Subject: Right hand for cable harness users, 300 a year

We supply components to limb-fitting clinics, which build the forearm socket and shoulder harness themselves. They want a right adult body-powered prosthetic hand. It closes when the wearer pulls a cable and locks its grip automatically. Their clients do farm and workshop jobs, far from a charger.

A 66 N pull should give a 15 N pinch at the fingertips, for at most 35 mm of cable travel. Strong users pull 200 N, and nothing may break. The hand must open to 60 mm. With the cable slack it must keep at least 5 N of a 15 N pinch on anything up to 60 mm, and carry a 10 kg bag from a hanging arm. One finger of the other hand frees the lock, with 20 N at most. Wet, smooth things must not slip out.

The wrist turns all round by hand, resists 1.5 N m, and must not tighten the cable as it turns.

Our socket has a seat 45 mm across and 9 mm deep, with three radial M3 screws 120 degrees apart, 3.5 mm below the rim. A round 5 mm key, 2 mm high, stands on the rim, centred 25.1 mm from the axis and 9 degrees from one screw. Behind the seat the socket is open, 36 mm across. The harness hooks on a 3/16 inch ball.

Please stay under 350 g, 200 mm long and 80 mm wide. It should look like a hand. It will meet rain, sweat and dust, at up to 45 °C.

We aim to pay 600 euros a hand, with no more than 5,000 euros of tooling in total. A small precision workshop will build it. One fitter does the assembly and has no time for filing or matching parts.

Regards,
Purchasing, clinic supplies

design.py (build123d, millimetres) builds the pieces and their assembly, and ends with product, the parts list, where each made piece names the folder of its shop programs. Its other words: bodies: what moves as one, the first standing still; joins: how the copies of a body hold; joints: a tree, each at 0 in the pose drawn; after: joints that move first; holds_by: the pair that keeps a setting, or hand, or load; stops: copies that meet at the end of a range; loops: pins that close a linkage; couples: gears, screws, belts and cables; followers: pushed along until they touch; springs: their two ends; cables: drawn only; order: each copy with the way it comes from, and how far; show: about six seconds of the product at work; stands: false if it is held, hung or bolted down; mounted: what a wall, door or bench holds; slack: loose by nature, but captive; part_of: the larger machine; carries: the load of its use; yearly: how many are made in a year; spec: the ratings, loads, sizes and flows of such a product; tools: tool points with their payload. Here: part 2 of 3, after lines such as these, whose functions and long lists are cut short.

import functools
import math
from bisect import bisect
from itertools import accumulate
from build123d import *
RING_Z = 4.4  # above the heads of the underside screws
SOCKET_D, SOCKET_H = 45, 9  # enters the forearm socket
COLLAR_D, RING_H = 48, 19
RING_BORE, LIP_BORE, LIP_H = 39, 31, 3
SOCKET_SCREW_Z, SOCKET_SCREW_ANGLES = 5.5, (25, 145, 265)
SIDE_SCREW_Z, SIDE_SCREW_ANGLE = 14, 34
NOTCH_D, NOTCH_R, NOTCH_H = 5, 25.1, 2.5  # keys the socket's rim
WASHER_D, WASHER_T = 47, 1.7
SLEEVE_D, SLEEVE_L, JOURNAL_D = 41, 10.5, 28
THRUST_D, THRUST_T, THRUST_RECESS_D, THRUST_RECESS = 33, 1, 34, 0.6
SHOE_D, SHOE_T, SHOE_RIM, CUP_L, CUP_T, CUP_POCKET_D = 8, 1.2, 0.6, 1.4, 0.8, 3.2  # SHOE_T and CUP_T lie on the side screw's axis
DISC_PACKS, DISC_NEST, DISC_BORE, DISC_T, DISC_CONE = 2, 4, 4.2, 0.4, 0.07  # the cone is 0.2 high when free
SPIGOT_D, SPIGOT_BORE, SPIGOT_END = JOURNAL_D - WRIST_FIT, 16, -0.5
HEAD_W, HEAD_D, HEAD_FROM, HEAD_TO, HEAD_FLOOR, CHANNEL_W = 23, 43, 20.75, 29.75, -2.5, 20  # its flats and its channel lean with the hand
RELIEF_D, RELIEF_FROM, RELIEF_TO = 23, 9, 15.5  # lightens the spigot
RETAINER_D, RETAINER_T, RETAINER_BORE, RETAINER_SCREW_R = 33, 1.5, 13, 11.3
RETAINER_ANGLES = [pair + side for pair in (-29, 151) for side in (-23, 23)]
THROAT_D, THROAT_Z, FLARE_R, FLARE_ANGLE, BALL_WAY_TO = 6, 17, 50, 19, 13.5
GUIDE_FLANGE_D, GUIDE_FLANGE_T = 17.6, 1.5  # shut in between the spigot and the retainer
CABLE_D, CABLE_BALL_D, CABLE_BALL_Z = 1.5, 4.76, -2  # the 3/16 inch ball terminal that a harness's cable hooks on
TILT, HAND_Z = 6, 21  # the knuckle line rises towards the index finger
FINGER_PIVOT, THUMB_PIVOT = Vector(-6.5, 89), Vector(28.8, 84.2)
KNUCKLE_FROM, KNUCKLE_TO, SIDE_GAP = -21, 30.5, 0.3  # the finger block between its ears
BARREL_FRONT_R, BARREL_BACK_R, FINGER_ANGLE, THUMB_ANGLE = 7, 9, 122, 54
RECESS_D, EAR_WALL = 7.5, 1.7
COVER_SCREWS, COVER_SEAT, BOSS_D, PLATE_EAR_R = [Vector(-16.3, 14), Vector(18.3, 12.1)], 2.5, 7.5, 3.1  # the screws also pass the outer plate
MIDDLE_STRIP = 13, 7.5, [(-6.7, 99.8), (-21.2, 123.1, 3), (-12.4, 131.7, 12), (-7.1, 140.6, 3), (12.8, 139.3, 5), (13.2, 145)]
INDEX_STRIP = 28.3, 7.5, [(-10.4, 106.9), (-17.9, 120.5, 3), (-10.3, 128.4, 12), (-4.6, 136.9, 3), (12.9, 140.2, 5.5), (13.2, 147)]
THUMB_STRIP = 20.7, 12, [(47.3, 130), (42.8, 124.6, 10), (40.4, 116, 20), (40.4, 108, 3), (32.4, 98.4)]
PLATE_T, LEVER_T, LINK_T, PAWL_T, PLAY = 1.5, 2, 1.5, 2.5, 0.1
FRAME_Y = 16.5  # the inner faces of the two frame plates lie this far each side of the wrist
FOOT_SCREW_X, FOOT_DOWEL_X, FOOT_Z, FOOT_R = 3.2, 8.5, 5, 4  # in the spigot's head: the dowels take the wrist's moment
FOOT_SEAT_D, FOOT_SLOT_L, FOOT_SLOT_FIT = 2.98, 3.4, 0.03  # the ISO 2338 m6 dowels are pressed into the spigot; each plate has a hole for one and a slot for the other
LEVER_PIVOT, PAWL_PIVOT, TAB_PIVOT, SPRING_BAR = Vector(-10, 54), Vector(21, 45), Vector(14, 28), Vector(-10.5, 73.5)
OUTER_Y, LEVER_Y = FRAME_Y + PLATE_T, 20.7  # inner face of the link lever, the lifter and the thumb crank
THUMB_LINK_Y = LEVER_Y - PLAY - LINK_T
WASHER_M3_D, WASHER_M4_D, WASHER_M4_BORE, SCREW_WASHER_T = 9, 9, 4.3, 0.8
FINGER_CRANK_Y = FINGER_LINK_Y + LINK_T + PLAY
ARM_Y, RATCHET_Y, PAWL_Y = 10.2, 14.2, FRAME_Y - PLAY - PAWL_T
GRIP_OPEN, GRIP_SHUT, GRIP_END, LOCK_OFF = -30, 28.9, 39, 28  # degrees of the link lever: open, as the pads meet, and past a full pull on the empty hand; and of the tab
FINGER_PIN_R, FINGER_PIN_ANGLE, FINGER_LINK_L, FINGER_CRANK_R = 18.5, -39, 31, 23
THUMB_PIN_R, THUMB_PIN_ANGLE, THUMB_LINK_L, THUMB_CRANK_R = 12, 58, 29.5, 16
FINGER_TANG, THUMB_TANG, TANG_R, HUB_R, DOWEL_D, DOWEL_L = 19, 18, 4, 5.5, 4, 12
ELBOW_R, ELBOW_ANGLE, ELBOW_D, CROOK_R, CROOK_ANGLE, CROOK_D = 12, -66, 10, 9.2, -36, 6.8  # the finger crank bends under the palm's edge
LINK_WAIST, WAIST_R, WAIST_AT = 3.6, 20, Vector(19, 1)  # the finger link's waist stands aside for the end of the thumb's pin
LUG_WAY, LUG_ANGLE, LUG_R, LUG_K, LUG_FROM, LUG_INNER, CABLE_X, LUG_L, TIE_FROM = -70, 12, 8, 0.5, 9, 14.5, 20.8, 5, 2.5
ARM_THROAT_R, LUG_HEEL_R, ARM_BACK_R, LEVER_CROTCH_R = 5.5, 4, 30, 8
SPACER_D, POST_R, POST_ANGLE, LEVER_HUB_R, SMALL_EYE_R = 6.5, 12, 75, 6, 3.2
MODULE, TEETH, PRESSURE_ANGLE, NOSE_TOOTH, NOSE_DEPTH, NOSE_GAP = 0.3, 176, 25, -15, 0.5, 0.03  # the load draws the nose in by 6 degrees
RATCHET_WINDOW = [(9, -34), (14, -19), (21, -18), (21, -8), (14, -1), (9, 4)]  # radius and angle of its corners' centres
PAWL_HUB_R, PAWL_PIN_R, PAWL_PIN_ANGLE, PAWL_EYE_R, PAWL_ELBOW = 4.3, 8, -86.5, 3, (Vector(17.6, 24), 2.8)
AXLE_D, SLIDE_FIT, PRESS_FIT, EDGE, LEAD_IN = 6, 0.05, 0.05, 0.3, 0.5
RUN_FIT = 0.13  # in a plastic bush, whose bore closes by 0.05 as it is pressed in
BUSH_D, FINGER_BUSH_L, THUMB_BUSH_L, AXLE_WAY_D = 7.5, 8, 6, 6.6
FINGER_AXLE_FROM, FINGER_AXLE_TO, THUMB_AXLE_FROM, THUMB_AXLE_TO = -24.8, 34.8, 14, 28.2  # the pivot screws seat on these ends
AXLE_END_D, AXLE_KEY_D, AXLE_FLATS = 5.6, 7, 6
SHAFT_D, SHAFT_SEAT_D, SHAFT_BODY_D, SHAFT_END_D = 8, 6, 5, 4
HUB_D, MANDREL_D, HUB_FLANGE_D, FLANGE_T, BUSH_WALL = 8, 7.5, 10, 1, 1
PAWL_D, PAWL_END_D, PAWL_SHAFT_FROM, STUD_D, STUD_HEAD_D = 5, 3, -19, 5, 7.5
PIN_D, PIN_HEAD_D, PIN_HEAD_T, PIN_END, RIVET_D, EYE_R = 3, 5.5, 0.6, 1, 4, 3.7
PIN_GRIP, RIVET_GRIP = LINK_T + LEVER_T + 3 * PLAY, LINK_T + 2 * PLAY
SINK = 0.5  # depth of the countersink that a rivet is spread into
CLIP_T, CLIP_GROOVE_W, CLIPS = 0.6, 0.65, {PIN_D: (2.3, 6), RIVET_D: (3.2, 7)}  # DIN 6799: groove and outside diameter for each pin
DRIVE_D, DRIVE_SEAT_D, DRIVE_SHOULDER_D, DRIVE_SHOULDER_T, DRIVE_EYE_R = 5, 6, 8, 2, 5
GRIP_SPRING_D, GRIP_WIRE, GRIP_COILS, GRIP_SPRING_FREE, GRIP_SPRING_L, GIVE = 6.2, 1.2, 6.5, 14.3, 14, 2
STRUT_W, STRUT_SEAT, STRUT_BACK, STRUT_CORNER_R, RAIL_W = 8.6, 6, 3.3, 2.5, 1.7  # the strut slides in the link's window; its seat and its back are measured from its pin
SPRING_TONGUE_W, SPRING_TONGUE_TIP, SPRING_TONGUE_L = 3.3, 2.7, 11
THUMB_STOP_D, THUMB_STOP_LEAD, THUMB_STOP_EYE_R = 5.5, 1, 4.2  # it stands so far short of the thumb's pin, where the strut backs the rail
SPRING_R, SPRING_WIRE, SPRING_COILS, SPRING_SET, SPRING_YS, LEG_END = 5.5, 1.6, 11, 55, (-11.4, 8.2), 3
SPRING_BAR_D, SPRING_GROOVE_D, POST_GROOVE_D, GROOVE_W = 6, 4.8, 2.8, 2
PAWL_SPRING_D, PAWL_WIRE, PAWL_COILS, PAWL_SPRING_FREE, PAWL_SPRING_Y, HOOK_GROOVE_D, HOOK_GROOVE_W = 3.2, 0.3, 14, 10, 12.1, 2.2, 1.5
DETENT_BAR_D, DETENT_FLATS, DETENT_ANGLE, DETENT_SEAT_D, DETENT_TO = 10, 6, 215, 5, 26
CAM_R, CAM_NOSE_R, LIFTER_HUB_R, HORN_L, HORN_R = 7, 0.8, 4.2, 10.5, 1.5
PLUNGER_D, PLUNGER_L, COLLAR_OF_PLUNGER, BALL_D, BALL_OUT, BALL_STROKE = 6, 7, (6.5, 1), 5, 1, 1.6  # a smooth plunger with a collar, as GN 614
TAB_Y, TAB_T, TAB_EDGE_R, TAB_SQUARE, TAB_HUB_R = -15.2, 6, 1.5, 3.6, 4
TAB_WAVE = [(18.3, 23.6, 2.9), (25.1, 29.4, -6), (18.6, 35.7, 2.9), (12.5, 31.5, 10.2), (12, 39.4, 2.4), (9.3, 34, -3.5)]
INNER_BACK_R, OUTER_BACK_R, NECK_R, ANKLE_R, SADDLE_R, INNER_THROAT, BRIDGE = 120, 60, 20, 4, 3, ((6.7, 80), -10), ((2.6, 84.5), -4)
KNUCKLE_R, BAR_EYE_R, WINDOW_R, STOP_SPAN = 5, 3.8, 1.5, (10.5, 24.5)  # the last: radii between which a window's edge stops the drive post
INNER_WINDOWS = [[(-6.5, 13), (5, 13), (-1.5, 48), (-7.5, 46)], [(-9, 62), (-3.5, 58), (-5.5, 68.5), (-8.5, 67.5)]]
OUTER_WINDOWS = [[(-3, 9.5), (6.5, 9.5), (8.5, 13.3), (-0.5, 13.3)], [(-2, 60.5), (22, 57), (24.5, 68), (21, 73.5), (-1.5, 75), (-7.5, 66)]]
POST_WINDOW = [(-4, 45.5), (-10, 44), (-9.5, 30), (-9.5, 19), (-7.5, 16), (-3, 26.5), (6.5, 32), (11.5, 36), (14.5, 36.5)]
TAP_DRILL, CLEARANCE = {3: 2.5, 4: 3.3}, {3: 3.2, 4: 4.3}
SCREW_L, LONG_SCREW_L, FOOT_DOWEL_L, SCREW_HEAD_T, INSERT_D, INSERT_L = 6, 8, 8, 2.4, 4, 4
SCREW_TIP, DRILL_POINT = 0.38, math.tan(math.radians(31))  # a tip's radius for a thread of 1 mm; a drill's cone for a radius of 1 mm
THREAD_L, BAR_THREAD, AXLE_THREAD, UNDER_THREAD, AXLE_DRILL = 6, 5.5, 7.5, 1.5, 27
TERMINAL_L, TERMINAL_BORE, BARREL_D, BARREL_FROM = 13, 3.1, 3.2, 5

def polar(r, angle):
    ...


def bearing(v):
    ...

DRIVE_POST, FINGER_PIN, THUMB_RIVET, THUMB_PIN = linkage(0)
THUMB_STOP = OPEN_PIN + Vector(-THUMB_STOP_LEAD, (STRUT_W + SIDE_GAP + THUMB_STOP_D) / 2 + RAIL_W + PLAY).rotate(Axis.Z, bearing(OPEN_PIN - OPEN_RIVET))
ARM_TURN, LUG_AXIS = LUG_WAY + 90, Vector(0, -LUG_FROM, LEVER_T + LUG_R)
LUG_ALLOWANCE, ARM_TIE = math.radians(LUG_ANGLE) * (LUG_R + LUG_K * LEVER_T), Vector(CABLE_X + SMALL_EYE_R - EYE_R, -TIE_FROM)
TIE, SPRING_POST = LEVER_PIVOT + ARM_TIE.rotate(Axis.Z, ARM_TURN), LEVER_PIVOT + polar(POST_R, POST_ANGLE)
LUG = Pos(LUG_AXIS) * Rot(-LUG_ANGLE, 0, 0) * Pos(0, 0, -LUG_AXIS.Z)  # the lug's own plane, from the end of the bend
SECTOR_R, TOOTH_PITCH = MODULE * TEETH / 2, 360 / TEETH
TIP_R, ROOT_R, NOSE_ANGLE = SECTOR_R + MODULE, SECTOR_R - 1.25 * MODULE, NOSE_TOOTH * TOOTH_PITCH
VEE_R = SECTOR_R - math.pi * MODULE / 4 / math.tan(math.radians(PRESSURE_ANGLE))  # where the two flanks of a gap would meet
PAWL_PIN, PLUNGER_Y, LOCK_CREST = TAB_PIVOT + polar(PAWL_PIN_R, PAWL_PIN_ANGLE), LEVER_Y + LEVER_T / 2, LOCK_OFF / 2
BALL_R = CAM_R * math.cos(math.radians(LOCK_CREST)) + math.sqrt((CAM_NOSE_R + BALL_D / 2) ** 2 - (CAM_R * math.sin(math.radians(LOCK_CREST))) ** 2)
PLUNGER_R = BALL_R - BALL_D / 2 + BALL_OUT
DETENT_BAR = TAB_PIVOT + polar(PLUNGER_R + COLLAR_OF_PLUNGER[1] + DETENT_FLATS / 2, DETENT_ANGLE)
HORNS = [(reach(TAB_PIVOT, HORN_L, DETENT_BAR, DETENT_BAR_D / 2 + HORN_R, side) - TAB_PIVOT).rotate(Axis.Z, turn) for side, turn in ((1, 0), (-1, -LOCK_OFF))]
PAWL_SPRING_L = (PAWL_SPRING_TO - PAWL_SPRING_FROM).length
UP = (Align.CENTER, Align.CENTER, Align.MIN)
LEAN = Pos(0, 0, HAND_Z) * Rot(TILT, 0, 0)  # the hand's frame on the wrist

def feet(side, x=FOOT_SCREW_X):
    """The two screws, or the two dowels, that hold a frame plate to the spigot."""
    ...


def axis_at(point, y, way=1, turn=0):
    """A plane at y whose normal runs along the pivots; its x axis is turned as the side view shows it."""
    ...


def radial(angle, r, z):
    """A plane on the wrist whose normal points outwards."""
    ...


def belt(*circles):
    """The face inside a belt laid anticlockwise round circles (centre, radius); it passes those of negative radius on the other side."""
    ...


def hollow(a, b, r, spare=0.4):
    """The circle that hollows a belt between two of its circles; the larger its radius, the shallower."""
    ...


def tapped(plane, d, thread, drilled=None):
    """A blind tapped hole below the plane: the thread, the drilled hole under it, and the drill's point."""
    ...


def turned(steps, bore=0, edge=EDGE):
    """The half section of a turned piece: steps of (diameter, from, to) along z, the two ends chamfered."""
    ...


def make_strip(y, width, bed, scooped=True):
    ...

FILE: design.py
def make_index_strip():
    return make_strip(*INDEX_STRIP)


def make_middle_strip():
    return make_strip(*MIDDLE_STRIP)


def make_thumb_strip():
    return make_strip(*THUMB_STRIP, scooped=False)


# ---------------------------------------------------------------- laser-cut pieces
def plate_bores(side):
    """The reamed holes of the frame plate on that side: centre and diameter."""
    seats = [(LEVER_PIVOT, SHAFT_D + 2 * BUSH_WALL), (TAB_PIVOT, PAWL_D + 2 * BUSH_WALL), (FINGER_PIVOT, AXLE_D)] if side > 0 else [(LEVER_PIVOT, SHAFT_END_D + 2 * BUSH_WALL)]
    return seats + [(dowel, PIN_D) for dowel in feet(side, FOOT_DOWEL_X)]


def holes(bores):
    return [Face(Wire.make_circle(d / 2)).translate(centre) for centre, d in bores]


def foot_slot(side):
    """The front dowel's hole is drawn out along the line of the two dowels, so that a plate goes on whatever their pitch."""
    centre, r = feet(side, FOOT_DOWEL_X)[1], (PIN_D + FOOT_SLOT_FIT) / 2
    return belt(*((centre + Vector(end * (FOOT_SLOT_L / 2 - r), 0), r) for end in (-1, 1)))


def window(corners):
    return Face(Wire.make_polygon(corners).offset_2d(WINDOW_R))


def sink(centre, d, z, way):
    """The countersink that a rivet's end is spread into, in the face at z that looks that way."""
    return Solid.make_cone(d / 2 + SINK, d / 2, SINK, Plane((centre.X, centre.Y, z), z_dir=(0, 0, -way)))


def pawl_lift():
    """How far the lifter's horn has turned the pawl when the lock is off."""
    push, tail = bearing(HORNS[0]) + LOCK_OFF + 90, PAWL_PIN - PAWL_PIVOT
    return push - math.degrees(math.acos((HORN_R + PIN_D / 2 - (PAWL_PIVOT - TAB_PIVOT).dot(polar(1, push))) / tail.length)) - bearing(tail)


# Rivet holes: centre, diameter, and the face (z, way) where the rivet is spread.
PLATE_RIVETS = [(PAWL_PIVOT, RIVET_D, 0, -1), (DETENT_BAR, DETENT_SEAT_D, PLATE_T, 1), (THUMB_STOP, RIVET_D, PLATE_T, 1)]
LEVER_RIVETS = [(DRIVE_POST - LEVER_PIVOT, DRIVE_SEAT_D, 0, -1), (THUMB_RIVET - LEVER_PIVOT, PIN_D, 0, -1)]
RATCHET_RIVET, PAWL_BORES = (TIE - LEVER_PIVOT, RIVET_D, 0, -1), [(Vector(0, 0), STUD_D), (PAWL_PIN - PAWL_PIVOT, PIN_D)]
RATCHET_BORES, ARM_POST = [(Vector(0, 0), HUB_D), (DRIVE_POST - LEVER_PIVOT, DRIVE_D)], polar(POST_R, POST_ANGLE - ARM_TURN)
ARM_BORES, ARM_RIVET = [(Vector(0, 0), HUB_D), (ARM_TIE, RIVET_D)], (ARM_POST, PIN_D, 0, -1)
ARM_EYE = Vector(CABLE_X, -LUG_FROM - LUG_ALLOWANCE - LUG_L), PIN_D  # in the flat


KNUCKLE, BAR_EYE = (FINGER_PIVOT, KNUCKLE_R), (SPRING_BAR, BAR_EYE_R)
NECK, PAWL_PIN_LIFTED = [KNUCKLE, hollow(KNUCKLE, BAR_EYE, NECK_R, PLAY), BAR_EYE], PAWL_PIVOT + (PAWL_PIN - PAWL_PIVOT).rotate(Axis.Z, pawl_lift())


def make_inner_plate():
    """The frame plate on the little finger's side; its hexagon keeps the finger axle from turning."""
    (heel, toe), boss = ((foot, FOOT_R) for foot in feet(-1, FOOT_DOWEL_X)), (LEVER_PIVOT, HUB_R)
    with BuildPart() as plate:
        with BuildSketch():
            add(belt(heel, toe, INNER_THROAT, *NECK, boss, hollow(boss, heel, INNER_BACK_R)))
            add([window(corners) for corners in INNER_WINDOWS], mode=Mode.SUBTRACT)
            add(holes(plate_bores(-1) + [(screw, CLEARANCE[3]) for screw in (*feet(-1), SPRING_BAR)]), mode=Mode.SUBTRACT)
            add(foot_slot(-1), mode=Mode.SUBTRACT)
            with Locations(FINGER_PIVOT):
                RegularPolygon(AXLE_FLATS / 2, 6, major_radius=False, mode=Mode.SUBTRACT)
        extrude(amount=PLATE_T)
    return plate.part


def outer_outline():
    (heel, toe), (back_ear, front_ear) = ((foot, FOOT_R) for foot in feet(1, FOOT_DOWEL_X)), ((screw, PLATE_EAR_R) for screw in COVER_SCREWS)
    thumb, stop, boss = (THUMB_PIVOT, HUB_R), (THUMB_STOP, THUMB_STOP_EYE_R), (LEVER_PIVOT, SHAFT_D - 0.5)
    return belt(heel, toe, hollow(toe, front_ear, ANKLE_R, PLAY), front_ear, thumb, hollow(thumb, stop, SADDLE_R, PLAY), stop, BRIDGE,
                *NECK, boss, hollow(boss, back_ear, OUTER_BACK_R), back_ear, hollow(back_ear, heel, ANKLE_R, PLAY))


def make_outer_plate():
    """The frame plate at the seam, with the arm that carries the thumb and its stop. The top of its middle window stops the drive post when the hand is open."""
    stop = [LEVER_PIVOT + Vector(r, DRIVE_D / 2 - WINDOW_R).rotate(Axis.Z, FINGER_PIN_ANGLE - GRIP_OPEN) for r in STOP_SPAN[::-1]]
    with BuildPart() as plate:
        with BuildSketch():
            add(outer_outline())
            add([window(corners) for corners in (*OUTER_WINDOWS, [*POST_WINDOW, *stop])], mode=Mode.SUBTRACT)
            add(belt((PAWL_PIN, PIN_D / 2 + 0.5), (PAWL_PIN_LIFTED, PIN_D / 2 + 0.5)), mode=Mode.SUBTRACT)
            add(holes(plate_bores(1) + [rivet[:2] for rivet in PLATE_RIVETS] + [(screw, CLEARANCE[3]) for screw in (*feet(1), SPRING_BAR, *COVER_SCREWS)]), mode=Mode.SUBTRACT)
            add(foot_slot(1), mode=Mode.SUBTRACT)
            with Locations(THUMB_PIVOT):
                RegularPolygon(AXLE_FLATS / 2, 6, major_radius=False, mode=Mode.SUBTRACT)
        extrude(amount=PLATE_T)
        add([sink(*rivet) for rivet in PLATE_RIVETS], mode=Mode.SUBTRACT)
    return plate.part


def vee(angle, side, r, apex=VEE_R):
    """The point at that height on a flank of the tooth gap at that angle."""
    return polar(apex, angle) + polar((r - apex) / math.cos(math.radians(PRESSURE_ANGLE)), angle + side * PRESSURE_ANGLE)


GAPS = range(NOSE_TOOTH + math.floor(GRIP_OPEN / TOOTH_PITCH), NOSE_TOOTH + math.ceil(GRIP_END / TOOTH_PITCH) + 1)


def ratchet_blank():
    """The ratchet lever before hobbing. The drive post sits in its second bore and ties it to the link lever."""
    first, last, tie = (GAPS[0] - 0.7) * TOOTH_PITCH, (GAPS[-1] + 0.7) * TOOTH_PITCH, TIE - LEVER_PIVOT
    with BuildSketch() as blank:
        add(belt(((0, 0), LEVER_HUB_R), (polar(ROOT_R - 2.5, first + 4), 2), (polar(ROOT_R - 2.5, last), 2), (tie, EYE_R)))
        with BuildLine():
            CenterArc((0, 0), TIP_R, first, last - first)
            Polyline(polar(TIP_R, last), polar(ROOT_R - 2, last), (0, 0), polar(TIP_R, first))
        make_face()
        add(window([polar(*corner) for corner in RATCHET_WINDOW]), mode=Mode.SUBTRACT)
        add(holes([*RATCHET_BORES, RATCHET_RIVET[:2]]), mode=Mode.SUBTRACT)
    return blank.sketch.face()


def make_ratchet_lever():
    """Its hobbed flanks lie within 0.02 of straight"""
    with BuildPart() as lever:
        with BuildSketch():
            add(ratchet_blank())
            for angle in (gap * TOOTH_PITCH for gap in GAPS):
                Polygon(vee(angle, -1, ROOT_R), vee(angle, -1, TIP_R + PLAY), vee(angle, 1, TIP_R + PLAY), vee(angle, 1, ROOT_R), align=None, mode=Mode.SUBTRACT)
        extrude(amount=LEVER_T)
        add(sink(*RATCHET_RIVET), mode=Mode.SUBTRACT)
    return lever.part


def pawl_nose(stock=0.0):
    """From the pawl's pivot: the face that rides over the teeth, the tip, and the face that takes the load."""
    apex = VEE_R + (NOSE_GAP - stock) / math.sin(math.radians(PRESSURE_ANGLE))
    return [LEVER_PIVOT - PAWL_PIVOT + vee(NOSE_ANGLE, side, TIP_R + rise, apex) for side, rise in ((1, 0.6), (1, -NOSE_DEPTH - stock), (-1, -NOSE_DEPTH - stock), (-1, 2))]


def pawl_outline(stock=0.0):
    elbow, elbow_r = PAWL_ELBOW
    with BuildSketch() as outline:
        add(belt(((0, 0), PAWL_HUB_R), (TAB_PIVOT - PAWL_PIVOT, -PAWL_D / 2 - 0.7), (PAWL_PIN - PAWL_PIVOT, PAWL_EYE_R), (elbow - PAWL_PIVOT, elbow_r)))
        nose = pawl_nose(stock)
        Polygon(*nose, Vector(0, nose[-1].Y), polar(PAWL_HUB_R - 1, 150), align=None)
        add(holes(PAWL_BORES), mode=Mode.SUBTRACT)
    return outline.sketch.face()


def make_pawl():
    """A strut between the teeth and its stud; its long tail lets a finger lift it under load."""
    with BuildPart() as pawl:
        extrude(pawl_outline(), amount=PAWL_T, dir=(0, 0, 1))
    return pawl.part


def make_lifter():
    """Its nose rides over the ball plunger and its horns stop on the detent bar; the lower horn pushes the pawl's pin."""
    with BuildPart() as lifter:
        with BuildSketch():
            add([belt(((0, 0), LIFTER_HUB_R), (polar(CAM_R, DETENT_ANGLE - LOCK_CREST), CAM_NOSE_R)), *(belt(((0, 0), HORN_R), (horn, HORN_R)) for horn in HORNS)])
            Rectangle(TAB_SQUARE, TAB_SQUARE, mode=Mode.SUBTRACT)
        extrude(amount=LEVER_T)
    return lifter.part


def arm_outline():
    """The cable arm in the flat, without a corner anywhere; its edges cross the bend, which runs along x, squarely."""
    throat, heel = (Vector(LUG_INNER - ARM_THROAT_R, -LUG_FROM), -ARM_THROAT_R), (Vector(LUG_INNER + LUG_HEEL_R, -LUG_FROM - LUG_ALLOWANCE), LUG_HEEL_R)
    hub, post, tie = (Vector(0, 0), LEVER_HUB_R), (ARM_POST, SMALL_EYE_R), (ARM_TIE, EYE_R)
    with BuildSketch() as outline:
        add(belt(hub, throat, heel, (ARM_EYE[0], SMALL_EYE_R), tie, hollow(tie, post, ARM_BACK_R), post))
        add(holes([*ARM_BORES, ARM_RIVET[:2], ARM_EYE]), mode=Mode.SUBTRACT)
    return outline.sketch.face()


def make_cable_arm():
    """Sits on the hub, riveted to the ratchet lever, and carries the cable's pin on its lug."""
    flat, lug_from = arm_outline(), LUG_FROM + LUG_ALLOWANCE
    base, lug = split(flat, Plane.XZ.offset(LUG_FROM), Keep.BOTTOM), split(flat, Plane.XZ.offset(lug_from), Keep.TOP)
    with BuildPart() as arm:
        extrude(base, amount=LEVER_T, dir=(0, 0, 1))
        revolve(arm.faces().sort_by(Axis.Y)[0], Axis(LUG_AXIS, (-1, 0, 0)), LUG_ANGLE)
        add(LUG * Solid.extrude(lug.face().translate((0, lug_from)), (0, 0, LEVER_T)))
        add(sink(*ARM_RIVET), mode=Mode.SUBTRACT)
    return arm.part


def strut_body(front, width):
    """From so far before its pin to its back, where the corners are rounded."""
    return belt(((-front, -width / 2), 0), *((Vector(STRUT_BACK - STRUT_CORNER_R, side * (width / 2 - STRUT_CORNER_R)), STRUT_CORNER_R) for side in (-1, 1)), ((-front, width / 2), 0))


def make_spring_strut():
    """Hangs on the thumb's pin and slides in the thumb link's window; its tongue keeps the grip spring in line."""
    root, tip = Vector(-STRUT_SEAT, SPRING_TONGUE_W / 2), Vector(-STRUT_SEAT - SPRING_TONGUE_L, SPRING_TONGUE_TIP / 2)
    with BuildPart() as strut:
        with BuildSketch():
            add(strut_body(STRUT_SEAT, STRUT_W))
            Polygon(root, tip, (tip.X, -tip.Y), (root.X, -root.Y), align=None)
            Circle(PIN_D / 2, mode=Mode.SUBTRACT)
        extrude(amount=LINK_T)
    return strut.part


def make_link_lever():
    """The drive post brings it all its torque; the shaft is only its pivot."""
    post, rivet = ((centre, r) for (centre, *_), r in zip(LEVER_RIVETS, (DRIVE_EYE_R, EYE_R)))
    with BuildPart() as lever:
        with BuildSketch():
            add(belt(((0, 0), HUB_R), post, hollow(post, rivet, LEVER_CROTCH_R), rivet))
            add(holes([(Vector(0, 0), SHAFT_SEAT_D), *(rivet[:2] for rivet in LEVER_RIVETS)]), mode=Mode.SUBTRACT)
        extrude(amount=LEVER_T)
        add([sink(*rivet) for rivet in LEVER_RIVETS], mode=Mode.SUBTRACT)
    return lever.part


FINGER_LINK_BORES, THUMB_LINK_BORES = [(Vector(0, 0), RIVET_D), (Vector(FINGER_LINK_L, 0), PIN_D)], [(Vector(0, 0), RIVET_D)]

def make_finger_link():
    """From the drive post, at the origin, to its pin on the finger crank."""
    waist = [(WAIST_AT + Vector(0, way * (WAIST_R + LINK_WAIST / 2)), -WAIST_R) for way in (-1, 1)]
    with BuildPart() as link:
        with BuildSketch():
            add(belt(((0, 0), EYE_R), waist[0], ((FINGER_LINK_L, 0), EYE_R), waist[1]))
            add(holes(FINGER_LINK_BORES), mode=Mode.SUBTRACT)
        extrude(amount=LINK_T)
    return link.part


def make_thumb_link():
    """From its rivet on the lever, at the origin. It pushes the strut through the grip spring, then by the shoulders of its window, and draws it back by the window's end."""
    seat, wide = THUMB_LINK_L - STRUT_SEAT - GRIP_SPRING_L, STRUT_W + SIDE_GAP
    rail = [(seat + GIVE, STRUT_CORNER_R + RAIL_W), (THUMB_LINK_L + STRUT_BACK - STRUT_CORNER_R, STRUT_CORNER_R + RAIL_W)]
    corners = [(Vector(x, side * (wide / 2 + RAIL_W - r)), r) for side in (-1, 1) for x, r in rail[::-side]]
    with BuildPart() as link:
        with BuildSketch():
            add(belt(((0, 0), EYE_R), *corners))
            with Locations((THUMB_LINK_L, 0)):
                add(strut_body(STRUT_SEAT + GIVE, wide), mode=Mode.SUBTRACT)
            with Locations((seat, 0)):
                Rectangle(GRIP_SPRING_L, GRIP_SPRING_D + 2 * SIDE_GAP, align=(Align.MIN, Align.CENTER), mode=Mode.SUBTRACT)
            add(holes(THUMB_LINK_BORES), mode=Mode.SUBTRACT)
        extrude(amount=LINK_T)
    return link.part


FINGER_CRANK_BORES = [(Vector(0, 0), BUSH_D), (FINGER_PIN - FINGER_PIVOT, PIN_D), (polar(FINGER_TANG, FINGER_ANGLE), DOWEL_D)]
THUMB_CRANK_BORES = [(Vector(0, 0), BUSH_D), (THUMB_PIN - THUMB_PIVOT, PIN_D), (polar(THUMB_TANG, THUMB_ANGLE), DOWEL_D)]


def make_crank(bores, *arm):
    (hub, _), _, (tang, _) = bores
    with BuildPart() as crank:
        with BuildSketch():
            add([belt((hub, HUB_R), *arm), belt((hub, HUB_R), (tang, TANG_R))])
            add(holes(bores), mode=Mode.SUBTRACT)
        extrude(amount=LEVER_T)
    return crank.part


def make_finger_crank():
    return make_crank(FINGER_CRANK_BORES, (polar(ELBOW_R, ELBOW_ANGLE), ELBOW_D / 2), (FINGER_PIN - FINGER_PIVOT, EYE_R), (polar(CROOK_R, CROOK_ANGLE), -CROOK_D / 2))


def make_thumb_crank():
    """Its eye is as wide as the head of its pin: the thumb link slides between the two."""
    return make_crank(THUMB_CRANK_BORES, (THUMB_PIN - THUMB_PIVOT, HUB_R))


def make_retainer():
    with BuildPart() as retainer:
        with BuildSketch():
            Circle(RETAINER_D / 2)
            Circle(RETAINER_BORE / 2, mode=Mode.SUBTRACT)
            with Locations([polar(RETAINER_SCREW_R, angle) for angle in RETAINER_ANGLES]):
                Circle(CLEARANCE[3] / 2, mode=Mode.SUBTRACT)
        extrude(amount=RETAINER_T)
    return retainer.part


# ---------------------------------------------------------------- turned and milled pieces
def make_turned(section):
    with BuildPart() as piece:
        revolve(section, Axis.Z)
    return piece.part


def flats(width, z0, z1, turn=0):
    """What the mill takes away to leave two flats."""
    return [Solid.make_box(50, 15, z1 - z0, Plane((-25, y, z0))).rotate(Axis.Z, turn) for y in (width / 2, -width / 2 - 15)]


RING_STEPS = [(SOCKET_D, 0, SOCKET_H), (COLLAR_D, SOCKET_H, RING_H)]
RING_HOLES = [*((angle, SOCKET_D / 2, SOCKET_SCREW_Z) for angle in SOCKET_SCREW_ANGLES), (SIDE_SCREW_ANGLE, COLLAR_D / 2, SIDE_SCREW_Z)]
NOTCH = polar(NOTCH_R, SIDE_SCREW_ANGLE)
WASHER_STEPS = [(SLEEVE_D + PRESS_FIT, -SLEEVE_L, 0), (WASHER_D, 0, WASHER_T)]
SHOE_HOLE = (0, SLEEVE_D / 2, SIDE_SCREW_Z - RING_H)
THRUST_STEPS = [(THRUST_D, -THRUST_T, 0), (LIP_BORE + PRESS_FIT, 0, LIP_H - THRUST_RECESS)]
CUP_STEPS = [(SHOE_D, 0, CUP_L)]
FLARE_TO, FLARE_CENTRE = THROAT_Z + FLARE_R * math.sin(math.radians(FLARE_ANGLE)), Vector(THROAT_D / 2 + FLARE_R, THROAT_Z)
GUIDE_STEPS = [(GUIDE_FLANGE_D - 2 * PLAY, SPIGOT_END, SPIGOT_END + GUIDE_FLANGE_T), (SPIGOT_BORE - RUN_FIT, SPIGOT_END + GUIDE_FLANGE_T, FLARE_TO)]


def make_wrist_ring():
    """The lower step enters a forearm socket of 45 mm."""
    with BuildPart() as ring:
        revolve(turned(RING_STEPS, LIP_BORE), Axis.Z)
        with Locations((0, 0, LIP_H)):
            Cylinder(RING_BORE / 2, RING_H, align=UP, mode=Mode.SUBTRACT)
        with Locations((0, 0, RING_H - SLEEVE_L - LEAD_IN)):
            Cylinder(SLEEVE_D / 2, RING_H, align=UP, mode=Mode.SUBTRACT)
        Cylinder(THRUST_RECESS_D / 2, THRUST_RECESS, align=UP, mode=Mode.SUBTRACT)
        chamfer([e for e in ring.edges().filter_by(GeomType.CIRCLE).group_by(Axis.Z)[-1] if e.radius < COLLAR_D / 2 - 1], LEAD_IN)
        with Locations(*(radial(angle, RING_BORE / 2 - 1, z) for angle, _, z in RING_HOLES)):
            Cylinder(3 / 2, 10, align=UP, mode=Mode.SUBTRACT)  # M3
        with Locations(NOTCH + Vector(0, 0, SOCKET_H)):
            Cylinder(NOTCH_D / 2, NOTCH_H, align=UP, mode=Mode.SUBTRACT)
    return ring.part


def make_wrist_washer():
    """The thrust washer under the palm runs on down the ring's bore as the wrist's bearing."""
    with BuildPart() as washer:
        revolve(turned(WASHER_STEPS, JOURNAL_D), Axis.Z)
        with Locations(radial(*SHOE_HOLE)):
            Cylinder((SHOE_D + PLAY) / 2, 15, mode=Mode.SUBTRACT)
    return washer.part


def make_thrust_bush():
    """Carries a lifted load from the retainer into the ring"""
    return make_turned(turned(THRUST_STEPS, JOURNAL_D))


def make_friction_shoe():
    """A dry brake lining; its face is hollowed to the spigot, on which the disc springs press it"""
    with BuildPart() as shoe:
        with Locations((0, 0, -SHOE_T)):
            Cylinder(SHOE_D / 2, SHOE_T + SHOE_RIM, align=UP)
        with Locations(Plane.YZ.shift_origin((0, 0, SPIGOT_D / 2))):
            Cylinder(SPIGOT_D / 2, 2 * SHOE_D, mode=Mode.SUBTRACT)
    return shoe.part


def make_spring_cup():
    """The side screw seats in its pocket and sets the disc springs; it also keys the wrist washer to the ring"""
    with BuildPart() as cup:
        Cylinder(SHOE_D / 2, CUP_L, align=UP)
        chamfer(cup.edges().sort_by(Axis.Z)[-1], LEAD_IN)
        with Locations((0, 0, CUP_T)):
            Cylinder(CUP_POCKET_D / 2, CUP_L, align=UP, mode=Mode.SUBTRACT)
    return cup.part


def make_cable_guide():
    """Leads the rope on to the wrist's axis; below its throat the cable's ball travels in it"""
    mouth, way_r = FLARE_CENTRE + polar(FLARE_R, 180 - FLARE_ANGLE), RETAINER_BORE / 2
    with BuildPart() as guide:
        revolve(turned(GUIDE_STEPS), Axis.Z)
        with BuildSketch(Plane.XZ):
            with BuildLine():
                throat, cone_to = (THROAT_D / 2, THROAT_Z), BALL_WAY_TO + (way_r - THROAT_D / 2) * DRILL_POINT
                Polyline(mouth, (0, FLARE_TO), (0, SPIGOT_END), (way_r, SPIGOT_END), (way_r, BALL_WAY_TO), (THROAT_D / 2, cone_to), throat)
                RadiusArc(throat, mouth, FLARE_R)
            make_face()
        revolve(axis=Axis.Z, mode=Mode.SUBTRACT)
    return guide.part


SPIGOT_STEPS = [(SPIGOT_D, SPIGOT_END, HEAD_FROM), (HEAD_D, HEAD_FROM, HEAD_TO)]
CHEEK_T = FRAME_Y - CHANNEL_W / 2
RETAINER_HOLES = [Plane(polar(RETAINER_SCREW_R, angle) + Vector(0, 0, SPIGOT_END), z_dir=(0, 0, -1)) for angle in RETAINER_ANGLES]


def foot_holes(x):
    """The mouths of the holes for the frame's screws or dowels, two in each flat of the spigot."""
    return [Plane(LEAN * axis_at(foot, side * FRAME_Y, side).location) for side in (-1, 1) for foot in feet(side, x)]


def make_wrist_spigot():
    """Turns in the wrist ring and carries the frame on the two cheeks of its head; the cable guide lines its bore"""
    with BuildPart() as spigot:
        revolve(turned(SPIGOT_STEPS, SPIGOT_BORE, LEAD_IN), Axis.Z)
        with Locations((0, 0, RELIEF_FROM)):
            Cylinder(RELIEF_D / 2, RELIEF_TO - RELIEF_FROM, align=UP, mode=Mode.SUBTRACT)
        with Locations((0, 0, SPIGOT_END)):
            Cylinder(GUIDE_FLANGE_D / 2, GUIDE_FLANGE_T, align=UP, mode=Mode.SUBTRACT)
        with BuildSketch(Plane(LEAN).offset(HEAD_FLOOR)):
            Circle(HEAD_D)
            with GridLocations(0, 2 * FRAME_Y - CHEEK_T, 1, 2):
                Rectangle(HEAD_W, CHEEK_T, mode=Mode.SUBTRACT)
        extrude(amount=HEAD_TO, mode=Mode.SUBTRACT)
        add([tapped(mouth, 3, THREAD_L) for mouth in RETAINER_HOLES], mode=Mode.SUBTRACT)
        with Locations(*foot_holes(FOOT_SCREW_X)):
            Cylinder(3 / 2, 2 * (CHEEK_T + 1), mode=Mode.SUBTRACT)  # M3, right through
        with Locations(*foot_holes(FOOT_DOWEL_X)):
            Cylinder(FOOT_SEAT_D / 2, 2 * (CHEEK_T + 1), mode=Mode.SUBTRACT)  # reamed right through
    return spigot.part


def clipped(d, start, way=1, fit=SLIDE_FIT):
    """The steps of a pin's end from the face at start: the groove for its E-clip, and what stands beyond."""
    groove, end = start + way * CLIP_GROOVE_W, start + way * (CLIP_GROOVE_W + PIN_END)
    return [(CLIPS[d][0], *sorted((start, groove))), (d - fit, *sorted((groove, end)))][::way]


def grooved(d, groove_d, middle, width):
    """The steps of a post's end, which points towards -z, with a groove for a spring."""
    return [(d, middle - width / 2 - PIN_END, middle - width / 2), (groove_d, middle - width / 2, middle + width / 2)]


SHAFT_TO, SHAFT_CLIP_Y, HUB_FROM, DRIVE_CLIP_Y = LEVER_Y + LEVER_T - PLAY, -OUTER_Y - PLAY, FLANGE_T + PLAY - FRAME_Y, FINGER_CRANK_Y
LEVER_SHAFT = [*clipped(SHAFT_END_D, SHAFT_CLIP_Y, -1, RUN_FIT), (SHAFT_END_D - RUN_FIT, SHAFT_CLIP_Y, HUB_FROM + 0.5), (SHAFT_BODY_D - RUN_FIT, HUB_FROM + 0.5, FRAME_Y),
               (SHAFT_D - RUN_FIT, FRAME_Y, LEVER_Y), (SHAFT_SEAT_D - SLIDE_FIT, LEVER_Y, SHAFT_TO)]
LEVER_HUB = [(MANDREL_D, HUB_FROM, ARM_Y), (HUB_D + PRESS_FIT / 2, ARM_Y, ARM_Y + LEVER_T), (HUB_FLANGE_D, ARM_Y + LEVER_T, RATCHET_Y), (HUB_D + PRESS_FIT / 2, RATCHET_Y, FRAME_Y - PLAY)]
PAWL_SHAFT = [(PAWL_END_D, PAWL_SHAFT_FROM, TAB_Y), (PAWL_D - RUN_FIT, TAB_Y, LEVER_Y + LEVER_T)]
SPRING_BAR_STEPS = [(SPRING_BAR_D, -FRAME_Y, SPRING_YS[0] - GROOVE_W / 2), (SPRING_GROOVE_D, SPRING_YS[0] - GROOVE_W / 2, SPRING_YS[0] + GROOVE_W / 2),
                    (SPRING_BAR_D, SPRING_YS[0] + GROOVE_W / 2, FRAME_Y)]
# Pairs of flats: across, from, to; and how they are turned to make a hexagon or a square.
HEXAGON, SQUARE = (0, 60, 120), (0, 90)
LIFTER_KEY, TAB_KEY = (TAB_SQUARE + PRESS_FIT / 2, LEVER_Y, LEVER_Y + LEVER_T), (TAB_SQUARE - SLIDE_FIT, TAB_Y, TAB_Y + TAB_T + PLAY)
LINK_PIN, WIDE_PIN = ([(head, -PIN_HEAD_T, 0), (PIN_D - SLIDE_FIT, 0, PIN_GRIP), *clipped(PIN_D, PIN_GRIP)] for head in (PIN_HEAD_D, 2 * HUB_R))
# Riveted pieces: the steps up to the shoulder at z = 0, the shank's hole, the thickness that it passes, and the steps beyond.
LINK_RIVET = [(PIN_HEAD_D, -RIVET_GRIP - PIN_HEAD_T, -RIVET_GRIP), (RIVET_D - SLIDE_FIT, -RIVET_GRIP, 0)], PIN_D, LEVER_T
TIE_RIVET = [(SPACER_D, -PIN_END, 0)], RIVET_D, RATCHET_Y + LEVER_T - ARM_Y
PAWL_STUD = [(STUD_HEAD_D, -PAWL_T - 2 * PLAY - PIN_END, -PAWL_T - 2 * PLAY), (STUD_D - SLIDE_FIT, -PAWL_T - 2 * PLAY, 0)], RIVET_D, PLATE_T
THUMB_STOP_RIVET = [(THUMB_STOP_D, OUTER_Y + SIDE_GAP - LEVER_Y, 0)], RIVET_D, PLATE_T
POST_GROOVE, BAR_GROOVE = SPRING_YS[1] - ARM_Y, OUTER_Y - PAWL_SPRING_Y
SPRING_POST_RIVET = [*grooved(RIVET_D, POST_GROOVE_D, POST_GROOVE, GROOVE_W), (RIVET_D, POST_GROOVE + GROOVE_W / 2, 0)], PIN_D, LEVER_T
PAWL_PIN_STEPS = [*grooved(RIVET_D, HOOK_GROOVE_D, PAWL_SPRING_Y, HOOK_GROOVE_W), (RIVET_D, PAWL_SPRING_Y + HOOK_GROOVE_W / 2, PAWL_Y), (PIN_D + PRESS_FIT / 2, PAWL_Y, LEVER_Y + LEVER_T)]
DETENT_RIVET = ([(DETENT_BAR_D, OUTER_Y - DETENT_TO, 0)], DETENT_SEAT_D, PLATE_T,
                [(PIN_D, PLATE_T, BAR_GROOVE - HOOK_GROOVE_W / 2), *((d, -end, -start) for d, start, end in grooved(PIN_D, HOOK_GROOVE_D, -BAR_GROOVE, HOOK_GROOVE_W)[::-1])])
DETENT_KEY = (DETENT_FLATS, *DETENT_RIVET[0][-1][1:])
DRIVE_RIVET = ([(DRIVE_D - PLAY, RATCHET_Y - LEAD_IN - LEVER_Y, -DRIVE_SHOULDER_T), (DRIVE_SHOULDER_D, -DRIVE_SHOULDER_T, 0)],
               DRIVE_SEAT_D, LEVER_T, [(RIVET_D - SLIDE_FIT, LEVER_T, DRIVE_CLIP_Y - LEVER_Y), *clipped(RIVET_D, DRIVE_CLIP_Y - LEVER_Y)])
TIE_SPACER = [(SPACER_D, ARM_Y + LEVER_T, RATCHET_Y)]
FINGER_BUSH, THUMB_BUSH = [(BUSH_D + PRESS_FIT, 0, FINGER_BUSH_L)], [(BUSH_D + PRESS_FIT, 0, THUMB_BUSH_L)]
# A flange lies between its plate and what presses that way, so that no bush hangs on its press fit.
LEVER_BUSH, PAWL_BUSH = ([(d + 4 * BUSH_WALL, OUTER_Y + PLAY - LEVER_Y, 0), (d + 2 * BUSH_WALL + PRESS_FIT, 0, PLATE_T)] for d in (SHAFT_D, PAWL_D))
END_BUSH = [(SHAFT_END_D + 4 * BUSH_WALL, -FLANGE_T, 0), (SHAFT_END_D + 2 * BUSH_WALL + PRESS_FIT, 0, PLATE_T)]


def axle_steps(start, key_to, end):
    """An axle's ends pass the ears, so that its screws seat on steel; its hexagon sits in a frame plate."""
    return [(AXLE_END_D, start, start + EAR_WALL), (AXLE_KEY_D, start + EAR_WALL, key_to), (AXLE_D - RUN_FIT, key_to, end - EAR_WALL), (AXLE_END_D, end - EAR_WALL, end)]


FINGER_AXLE, THUMB_AXLE = axle_steps(FINGER_AXLE_FROM, -FRAME_Y, FINGER_AXLE_TO), axle_steps(THUMB_AXLE_FROM, OUTER_Y, THUMB_AXLE_TO)


def axle_key(steps):
    _, start, shoulder = steps[1]
    return AXLE_FLATS - SLIDE_FIT, start, shoulder + EDGE


def make_lever_shaft():
    with BuildPart() as shaft:
        revolve(turned(LEVER_SHAFT), Axis.Z)
        add(tapped(Plane.XY.offset(SHAFT_TO), 3, THREAD_L), mode=Mode.SUBTRACT)
    return shaft.part


def make_lever_hub():
    """Sits on the lever shaft, carries the cable arm and the ratchet lever, and is the opening spring's mandrel."""
    return make_turned(turned(LEVER_HUB, SHAFT_BODY_D))


def make_pawl_shaft():
    """From the tab to the lifter that works the pawl."""
    with BuildPart() as shaft:
        revolve(turned(PAWL_SHAFT), Axis.Z)
        for turn in SQUARE:
            add([*flats(*TAB_KEY, turn), *flats(*LIFTER_KEY, turn)], mode=Mode.SUBTRACT)
    return shaft.part


def make_spring_bar():
    with BuildPart() as bar:
        revolve(turned(SPRING_BAR_STEPS), Axis.Z)
        add([tapped(Plane((0, 0, way * FRAME_Y), z_dir=(0, 0, way)), 3, BAR_THREAD) for way in (-1, 1)], mode=Mode.SUBTRACT)
    return bar.part


def make_finger_axle():
    with BuildPart() as axle:
        revolve(turned(FINGER_AXLE, edge=PLAY), Axis.Z)
        for turn in HEXAGON:
            add(flats(*axle_key(FINGER_AXLE), turn), mode=Mode.SUBTRACT)
        add([tapped(Plane((0, 0, end), z_dir=(0, 0, way)), 4, AXLE_THREAD, AXLE_DRILL) for end, way in ((FINGER_AXLE_FROM, -1), (FINGER_AXLE_TO, 1))], mode=Mode.SUBTRACT)
    return axle.part


def make_thumb_axle():
    with BuildPart() as axle:
        revolve(turned(THUMB_AXLE, 4, PLAY), Axis.Z)  # M4 through
        for turn in HEXAGON:
            add(flats(*axle_key(THUMB_AXLE), turn), mode=Mode.SUBTRACT)
    return axle.part


def make_finger_bush():
    return make_turned(turned(FINGER_BUSH, AXLE_D))


def make_thumb_bush():
    return make_turned(turned(THUMB_BUSH, AXLE_D))


def make_lever_bush():
    return make_turned(turned(LEVER_BUSH, SHAFT_D))


def make_pawl_bush():
    return make_turned(turned(PAWL_BUSH, PAWL_D))


def make_end_bush():
    return make_turned(turned(END_BUSH, SHAFT_END_D))


def make_link_pin():
    return make_turned(turned(LINK_PIN))


def make_thumb_pin():
    """Its wide head keeps the thumb link in line with the strut."""
    return make_turned(turned(WIDE_PIN))


def make_tie_spacer():
    return make_turned(turned(TIE_SPACER, RIVET_D + PLAY))


def rivet_steps(steps, d, grip, beyond=(), tail=0):
    """All the steps of a riveted piece; before it is spread, its shank is longer by the tail."""
    return [*steps, (d - SLIDE_FIT, 0, grip + tail), *((size, max(start, grip + tail), end) for size, start, end in beyond)]


def make_riveted(steps, d, grip, beyond=()):
    """Stands on its shoulder at z = 0; its shank is spread into a countersink and dressed flush."""
    with BuildPart() as rivet:
        revolve(turned(rivet_steps(steps, d, grip, beyond)), Axis.Z)
        add(sink(Vector(0, 0), d, grip, 1))
    return rivet.part


def make_link_rivet():
    return make_riveted(*LINK_RIVET)


def make_tie_rivet():
    return make_riveted(*TIE_RIVET)


def make_pawl_stud():
    return make_riveted(*PAWL_STUD)


def make_thumb_stop():
    """Stands on the outer plate, under the thumb crank; the thumb link lands on it when the open thumb is thrown or pushed back."""
    return make_riveted(*THUMB_STOP_RIVET)


def make_pawl_pin():
    """The pawl spring hooks on its inner end; the other passes the outer plate to meet the lifter."""
    return make_turned(turned(PAWL_PIN_STEPS))


def make_spring_post():
    return make_riveted(*SPRING_POST_RIVET)


def make_drive_post():
    """Reaches from the link lever through the outer plate into the ratchet lever; the finger link swings on its other end."""
    return make_riveted(*DRIVE_RIVET)


def detent_cuts():
    """The two flats of the detent bar, and the seat of the ball plunger across them."""
    return [*flats(*DETENT_KEY, 90), Solid.make_cylinder(PLUNGER_D / 2, 2 * DETENT_BAR_D, Plane((-DETENT_BAR_D, 0, OUTER_Y - PLUNGER_Y), z_dir=(1, 0, 0)))]


def make_detent_bar():
    """Holds the ball plunger, stops the lifter and anchors the pawl spring; the riveting jig clocks it by its flats."""
    with BuildPart() as bar:
        add(make_riveted(*DETENT_RIVET))
        add(detent_cuts(), mode=Mode.SUBTRACT)
    return bar.part


def tab_outline():
    return belt(((0, 0), TAB_HUB_R), *((Vector(x, z) - TAB_PIVOT, r) for x, z, r in TAB_WAVE))


def make_lock_tab():
    """A rocker in the palm's slot: a push on its upper hump frees the lock, and one on the lower sets it."""
    with BuildPart() as tab:
        extrude(tab_outline(), amount=TAB_T, dir=(0, 0, 1))
        fillet(tab.edges().filter_by(Plane.XY), TAB_EDGE_R)
        Box(TAB_SQUARE, TAB_SQUARE, TAB_T, align=UP, mode=Mode.SUBTRACT)
    return tab.part


def spring_leg(pin, groove_d, side):
    """A leg of the opening spring that lies in a pin's groove: the angle at which it leaves the coil, and its length."""
    way, offset = pin - LEVER_PIVOT, SPRING_R + (groove_d + SPRING_WIRE) / 2
    return bearing(way) + side * (90 - math.degrees(math.asin(offset / way.length))), math.sqrt(way.length**2 - offset**2) + LEG_END


(FIXED_LEG_ANGLE, FIXED_LEG_L), (MOVING_LEG_ANGLE, MOVING_LEG_L) = spring_leg(SPRING_BAR, SPRING_GROOVE_D, -1), spring_leg(SPRING_POST, POST_GROOVE_D, 1)
SPRING_TURNS = SPRING_COILS + (FIXED_LEG_ANGLE - MOVING_LEG_ANGLE) % 360 / 360
SPRING_PITCH = (SPRING_YS[1] - SPRING_YS[0]) / SPRING_TURNS


def spring_path():
    """The opening spring's wire, from the tip of its fixed leg; its coil starts on the x axis."""
    coil = Edge.make_helix(SPRING_PITCH, SPRING_PITCH * SPRING_TURNS, SPRING_R)
    start, end = coil @ 0, coil @ 1
    level = [Vector(way.X, way.Y).normalized() for way in (coil % 0, coil % 1)]
    return [Edge.make_line(start - level[0] * FIXED_LEG_L, start), coil, Edge.make_line(end, end + level[1] * MOVING_LEG_L)]


def make_opening_spring():
    """A torsion spring on the lever hub, with one leg on the spring bar and one on the spring post; closing winds it up."""
    path = Wire(spring_path())
    with BuildPart() as spring:
        with BuildSketch(Plane(path @ 0, z_dir=path % 0)):
            Circle(SPRING_WIRE / 2)
        sweep(path=path, is_frenet=True, transition=Transition.TRANSFORMED)
    return spring.part


def make_grip_spring():
    return make_sleeve(GRIP_SPRING_D, GRIP_SPRING_D - 2 * GRIP_WIRE, GRIP_SPRING_L)


def make_pawl_spring():
    return make_sleeve(PAWL_SPRING_D, PAWL_SPRING_D - 2 * PAWL_WIRE, PAWL_SPRING_L)


# ---------------------------------------------------------------- bought pieces
def pan_screw(d, length, head_d, head_t, slot=0.0):
    """A pan head with a cross recess, and with a slot too if that has a width."""
    with BuildPart() as screw:
        with BuildSketch(Plane.XZ):
            with BuildLine():
                rim, crown = (head_d / 2, 0.4 * head_t), (0.28 * head_d, head_t)
                Polyline(rim, (head_d / 2, 0), (d / 2, 0), (d / 2, 0.12 * d - length), (SCREW_TIP * d, -length), (0, -length), (0, head_t), crown)
                RadiusArc(crown, rim, 0.65 * head_t)
            make_face()
        revolve(axis=Axis.Z)
        for plane in (Plane.XZ, Plane.YZ):
            with BuildSketch(plane):
                Polygon((-0.15 * d, 0.25 * head_t), (0.15 * d, 0.25 * head_t), (0.47 * d, head_t + 0.1), (-0.47 * d, head_t + 0.1), align=None)
            extrude(amount=0.12 * d, both=True, mode=Mode.SUBTRACT)
        if slot:
            with Locations((0, 0, 0.55 * head_t)):
                Box(head_d + 1, slot, head_t, align=UP, mode=Mode.SUBTRACT)
    return screw.part


def make_screw(length=SCREW_L):
    return pan_screw(3, length, 5.6, SCREW_HEAD_T, 0.8)


def make_pivot_screw():
    return pan_screw(4, SCREW_L, 7, 2.6, 1.1)


def make_sleeve(d, bore, length, top=False):
    with BuildPart() as sleeve:
        align = (Align.CENTER, Align.CENTER, Align.MAX if top else Align.MIN)
        Cylinder(d / 2, length, align=align)
        Cylinder(bore / 2, length, align=align, mode=Mode.SUBTRACT)
    return sleeve.part


def make_washer():
    return make_sleeve(WASHER_M3_D, CLEARANCE[3], SCREW_WASHER_T)


def make_link_washer():
    return make_sleeve(WASHER_M4_D, WASHER_M4_BORE, SCREW_WASHER_T)


def make_insert():
    return make_sleeve(INSERT_D, 3, INSERT_L, top=True)


def make_dowel():
    """A grooved pin: its three ridges bite in the crank and in the nylon, and are left off"""
    return make_turned(turned([(DOWEL_D, 0, DOWEL_L)]))


def make_foot_dowel():
    return make_turned(turned([(PIN_D, 0, FOOT_DOWEL_L)]))


def make_e_clip(pin):
    groove, outside = (d / 2 for d in CLIPS[pin])
    mouth = [(0, 0.83 * groove), (groove, 0.83 * groove), (outside + 0.5, 1.05 * groove)]
    with BuildPart() as clip:
        with BuildSketch():
            Circle(outside)
            Circle(groove, mode=Mode.SUBTRACT)
            Polygon(*((x, -y) for x, y in mouth), *mouth[::-1], align=None, mode=Mode.SUBTRACT)
        extrude(amount=CLIP_T)
    return clip.part


def make_disc_spring():
    """As it sits, pressed; its inner edge lies at z = 0."""
    inner, outer = DISC_BORE / 2, SHOE_D / 2
    with BuildPart() as disc:
        with BuildSketch(Plane.XZ):
            Polygon((inner, 0), (outer, DISC_CONE), (outer, DISC_CONE + DISC_T), (inner, DISC_T), align=None)
        revolve(axis=Axis.Z)
    return disc.part


def make_plunger_body():
    """Its nose lies at z = 0, where a rolled lip keeps the ball in; the room for its spring is left out"""
    lip, room = math.sqrt((BALL_D / 2) ** 2 - (BALL_D / 2 - BALL_STROKE) ** 2), BALL_D / 2 + 0.03
    (collar_d, collar_t), r = COLLAR_OF_PLUNGER, (PLUNGER_D + PRESS_FIT) / 2
    corners = [(lip, 0), (collar_d / 2, 0), (collar_d / 2, collar_t), (r, collar_t), (r, PLUNGER_L - EDGE), (r - EDGE, PLUNGER_L), (0, PLUNGER_L), (0, BALL_D), (room, BALL_D), (room, 0.3)]
    with BuildPart() as body:
        with BuildSketch(Plane.XZ):
            Polygon(*corners, align=None)
        revolve(axis=Axis.Z)
    return body.part


def make_plunger_ball():
    with BuildPart() as ball:
        Sphere(BALL_D / 2)
    return ball.part


def make_cable_ball():
    with BuildPart() as ball:
        Sphere(CABLE_BALL_D / 2)
        Cylinder(CABLE_D / 2, CABLE_BALL_D, mode=Mode.SUBTRACT)
    return ball.part


def make_cable_eye():
    """A flat eye in line with its barrel, swaged on the wire rope."""
    with BuildPart() as eye:
        with BuildSketch():
            add(belt(((0, 0), SMALL_EYE_R), ((BARREL_FROM + 1, 0), BARREL_D / 2 - 0.3)))
            Circle(TERMINAL_BORE / 2, mode=Mode.SUBTRACT)
        extrude(amount=LINK_T / 2, both=True)
        with Locations(Plane.YZ.offset(BARREL_FROM)):
            Cylinder(BARREL_D / 2, TERMINAL_L - BARREL_FROM, align=UP)
    return eye.part


# ---------------------------------------------------------------- places
WRIST = Pos(0, 0, RING_Z)
HAND = WRIST * LEAN


def at(point, y, way=1, turn=0):
    """A place in the hand, its z axis along the pivots."""
    return HAND * axis_at(point, y, way, turn).location


def aimed(point, y, angle):
    """A place in the hand, its z axis across the pivots at that angle."""
    way = polar(1, angle)
    return HAND * Plane((point.X, y, point.Y), x_dir=(0, 1, 0), z_dir=(way.X, 0, way.Y)).location


def in_collar(r):
    """A place on the side screw's axis, so far from the spigot."""
    return WRIST * radial(SIDE_SCREW_ANGLE, SPIGOT_D / 2 + r, SIDE_SCREW_Z).location


def on_bed(y, width, bed):
    return at(Vector(0, 0), y + width / 2, -1)


def spot(point, y):
    return list(at(point, y).position)


def way(x, y, z):
    """A direction in the hand."""
    return list(Vector(x, y, z).rotate(Axis.X, TILT))


def cable_eye(turn):
    """The plane of the cable's eye when the arm has closed so far, not yet swung to the rope."""
    return Plane(at(LEVER_PIVOT, ARM_Y + LEVER_T, -1, ARM_TURN - turn) * LUG * Pos(CABLE_X, -LUG_L, LEVER_T + PLAY + LINK_T / 2))


def on_flare(turn, part=1.0):
    """The rope's middle on the guide's flare, so far from the throat to where it leaves for the arm: the point, the rope's way down, and the length to the throat."""
    eye, r = cable_eye(turn).origin - Vector(0, 0, RING_Z), FLARE_R + CABLE_D / 2
    out, reach = polar(1, bearing(eye)), Vector(math.hypot(eye.X, eye.Y), eye.Z) - FLARE_CENTRE
    wrap = part * (180 - bearing(reach) - math.degrees(math.acos(r / reach.length)))
    point, down = FLARE_CENTRE + polar(r, 180 - wrap), polar(1, -90 - wrap)
    return out * point.X + Vector(0, 0, RING_Z + point.Y), out * down.X + Vector(0, 0, down.Y), r * math.radians(wrap)


def eye_angle(turn):
    return bearing(cable_eye(turn).to_local_coords(on_flare(turn)[0]))


EYE = cable_eye(0).location * Rot(0, 0, eye_angle(0))
SPRING = at(LEVER_PIVOT, SPRING_YS[0], 1, FIXED_LEG_ANGLE)
PACK_H, DISCS = DISC_NEST * DISC_T + DISC_CONE, DISC_NEST * DISC_PACKS
STACK_H = SHOE_T + DISC_PACKS * PACK_H

if __name__ == "__main__":
    screw, long_screw, pivot_screw = make_screw(), make_screw(LONG_SCREW_L), make_pivot_screw()
    link_pin, clip, shaft_clip, disc, foot_dowel = make_link_pin(), make_e_clip(PIN_D), make_e_clip(RIVET_D), make_disc_spring(), make_foot_dowel()
    finger_bush, dowel, insert, origin = make_finger_bush(), make_dowel(), make_insert(), Vector(0, 0)
    pins = [at(FINGER_PIN, FINGER_CRANK_Y + LEVER_T + PLAY, -1), cable_eye(0).location * Pos(0, 0, PLAY + LINK_T / 2 - PIN_GRIP), at(THUMB_PIN, THUMB_LINK_Y - PLAY)]
    clips = [at(LEVER_PIVOT, SHAFT_CLIP_Y, -1, 180), at(DRIVE_POST, DRIVE_CLIP_Y, 1, 180)]
    packs = [in_collar(SHOE_T + (i + i % 2) * PACK_H) * Rot(180 * (i % 2), 0, 0) for i in range(DISC_PACKS)]
    assembly = Compound(children=[
        WRIST * make_wrist_ring(),  # Wrist ring-1
        WRIST * Pos(0, 0, RING_H) * Rot(0, 0, SIDE_SCREW_ANGLE) * make_wrist_washer(),  # Wrist washer-1
        WRIST * Pos(0, 0, THRUST_RECESS) * make_thrust_bush(),  # Thrust bush-1
        in_collar(0) * Rot(180, 0, 0) * make_friction_shoe(),  # Friction shoe-1
        *[pack * Pos(0, 0, k * DISC_T) * disc for i, pack in enumerate(packs) for k in range(DISC_NEST)[::(-1) ** i]],  # Disc spring
        in_collar(STACK_H) * make_spring_cup(),  # Spring cup-1
        in_collar(STACK_H + CUP_T + LONG_SCREW_L) * Rot(0, 0, 90) * long_screw,  # Side screw-1
        WRIST * make_wrist_spigot(),  # Wrist spigot-1
        WRIST * make_cable_guide(),  # Cable guide-1
        WRIST * Pos(0, 0, CABLE_BALL_Z) * make_cable_ball(),  # Cable ball-1
        WRIST * Pos(0, 0, SPIGOT_END - RETAINER_T) * make_retainer(),  # Retainer-1
        *[WRIST * Pos(polar(RETAINER_SCREW_R, angle)) * Pos(0, 0, SPIGOT_END - RETAINER_T) * Rot(180, 0, -angle) * screw for angle in RETAINER_ANGLES],  # Retainer screw
        at(origin, -FRAME_Y, -1) * make_inner_plate(),  # Inner plate-1
        at(origin, OUTER_Y, -1) * make_outer_plate(),  # Outer plate-1

        *[at(point, side * OUTER_Y, -side) * foot_dowel for side in (-1, 1) for point in feet(side, FOOT_DOWEL_X)],  # Foot dowel
        *[at(point, -OUTER_Y, -1) * long_screw for point in feet(-1)],  # Inner plate screw
        *[at(point, OUTER_Y) * long_screw for point in feet(1)],  # Outer plate screw
        at(SPRING_BAR, 0) * make_spring_bar(),  # Spring bar-1
        *[at(SPRING_BAR, side * OUTER_Y, side) * screw for side in (-1, 1)],  # Bar screw
        at(DETENT_BAR, OUTER_Y, -1, DETENT_ANGLE) * make_detent_bar(),  # Detent bar-1
        at(THUMB_STOP, OUTER_Y, -1) * make_thumb_stop(),  # Thumb stop-1
        aimed(TAB_PIVOT + polar(PLUNGER_R, DETENT_ANGLE), PLUNGER_Y, DETENT_ANGLE) * make_plunger_body(),  # Plunger body-1
        aimed(TAB_PIVOT + polar(BALL_R, DETENT_ANGLE), PLUNGER_Y, DETENT_ANGLE) * make_plunger_ball(),  # Plunger ball-1
        at(LEVER_PIVOT, OUTER_Y, -1) * make_lever_bush(),  # Lever bush-1
        at(TAB_PIVOT, OUTER_Y, -1) * make_pawl_bush(),  # Pawl bush-1
        at(LEVER_PIVOT, -FRAME_Y, -1) * make_end_bush(),  # End bush-1
        at(LEVER_PIVOT, 0) * make_lever_hub(),  # Lever hub-1
        at(LEVER_PIVOT, ARM_Y + LEVER_T, -1, ARM_TURN) * make_cable_arm(),  # Cable arm-1
        at(LEVER_PIVOT, RATCHET_Y + LEVER_T, -1) * make_ratchet_lever(),  # Ratchet lever-1
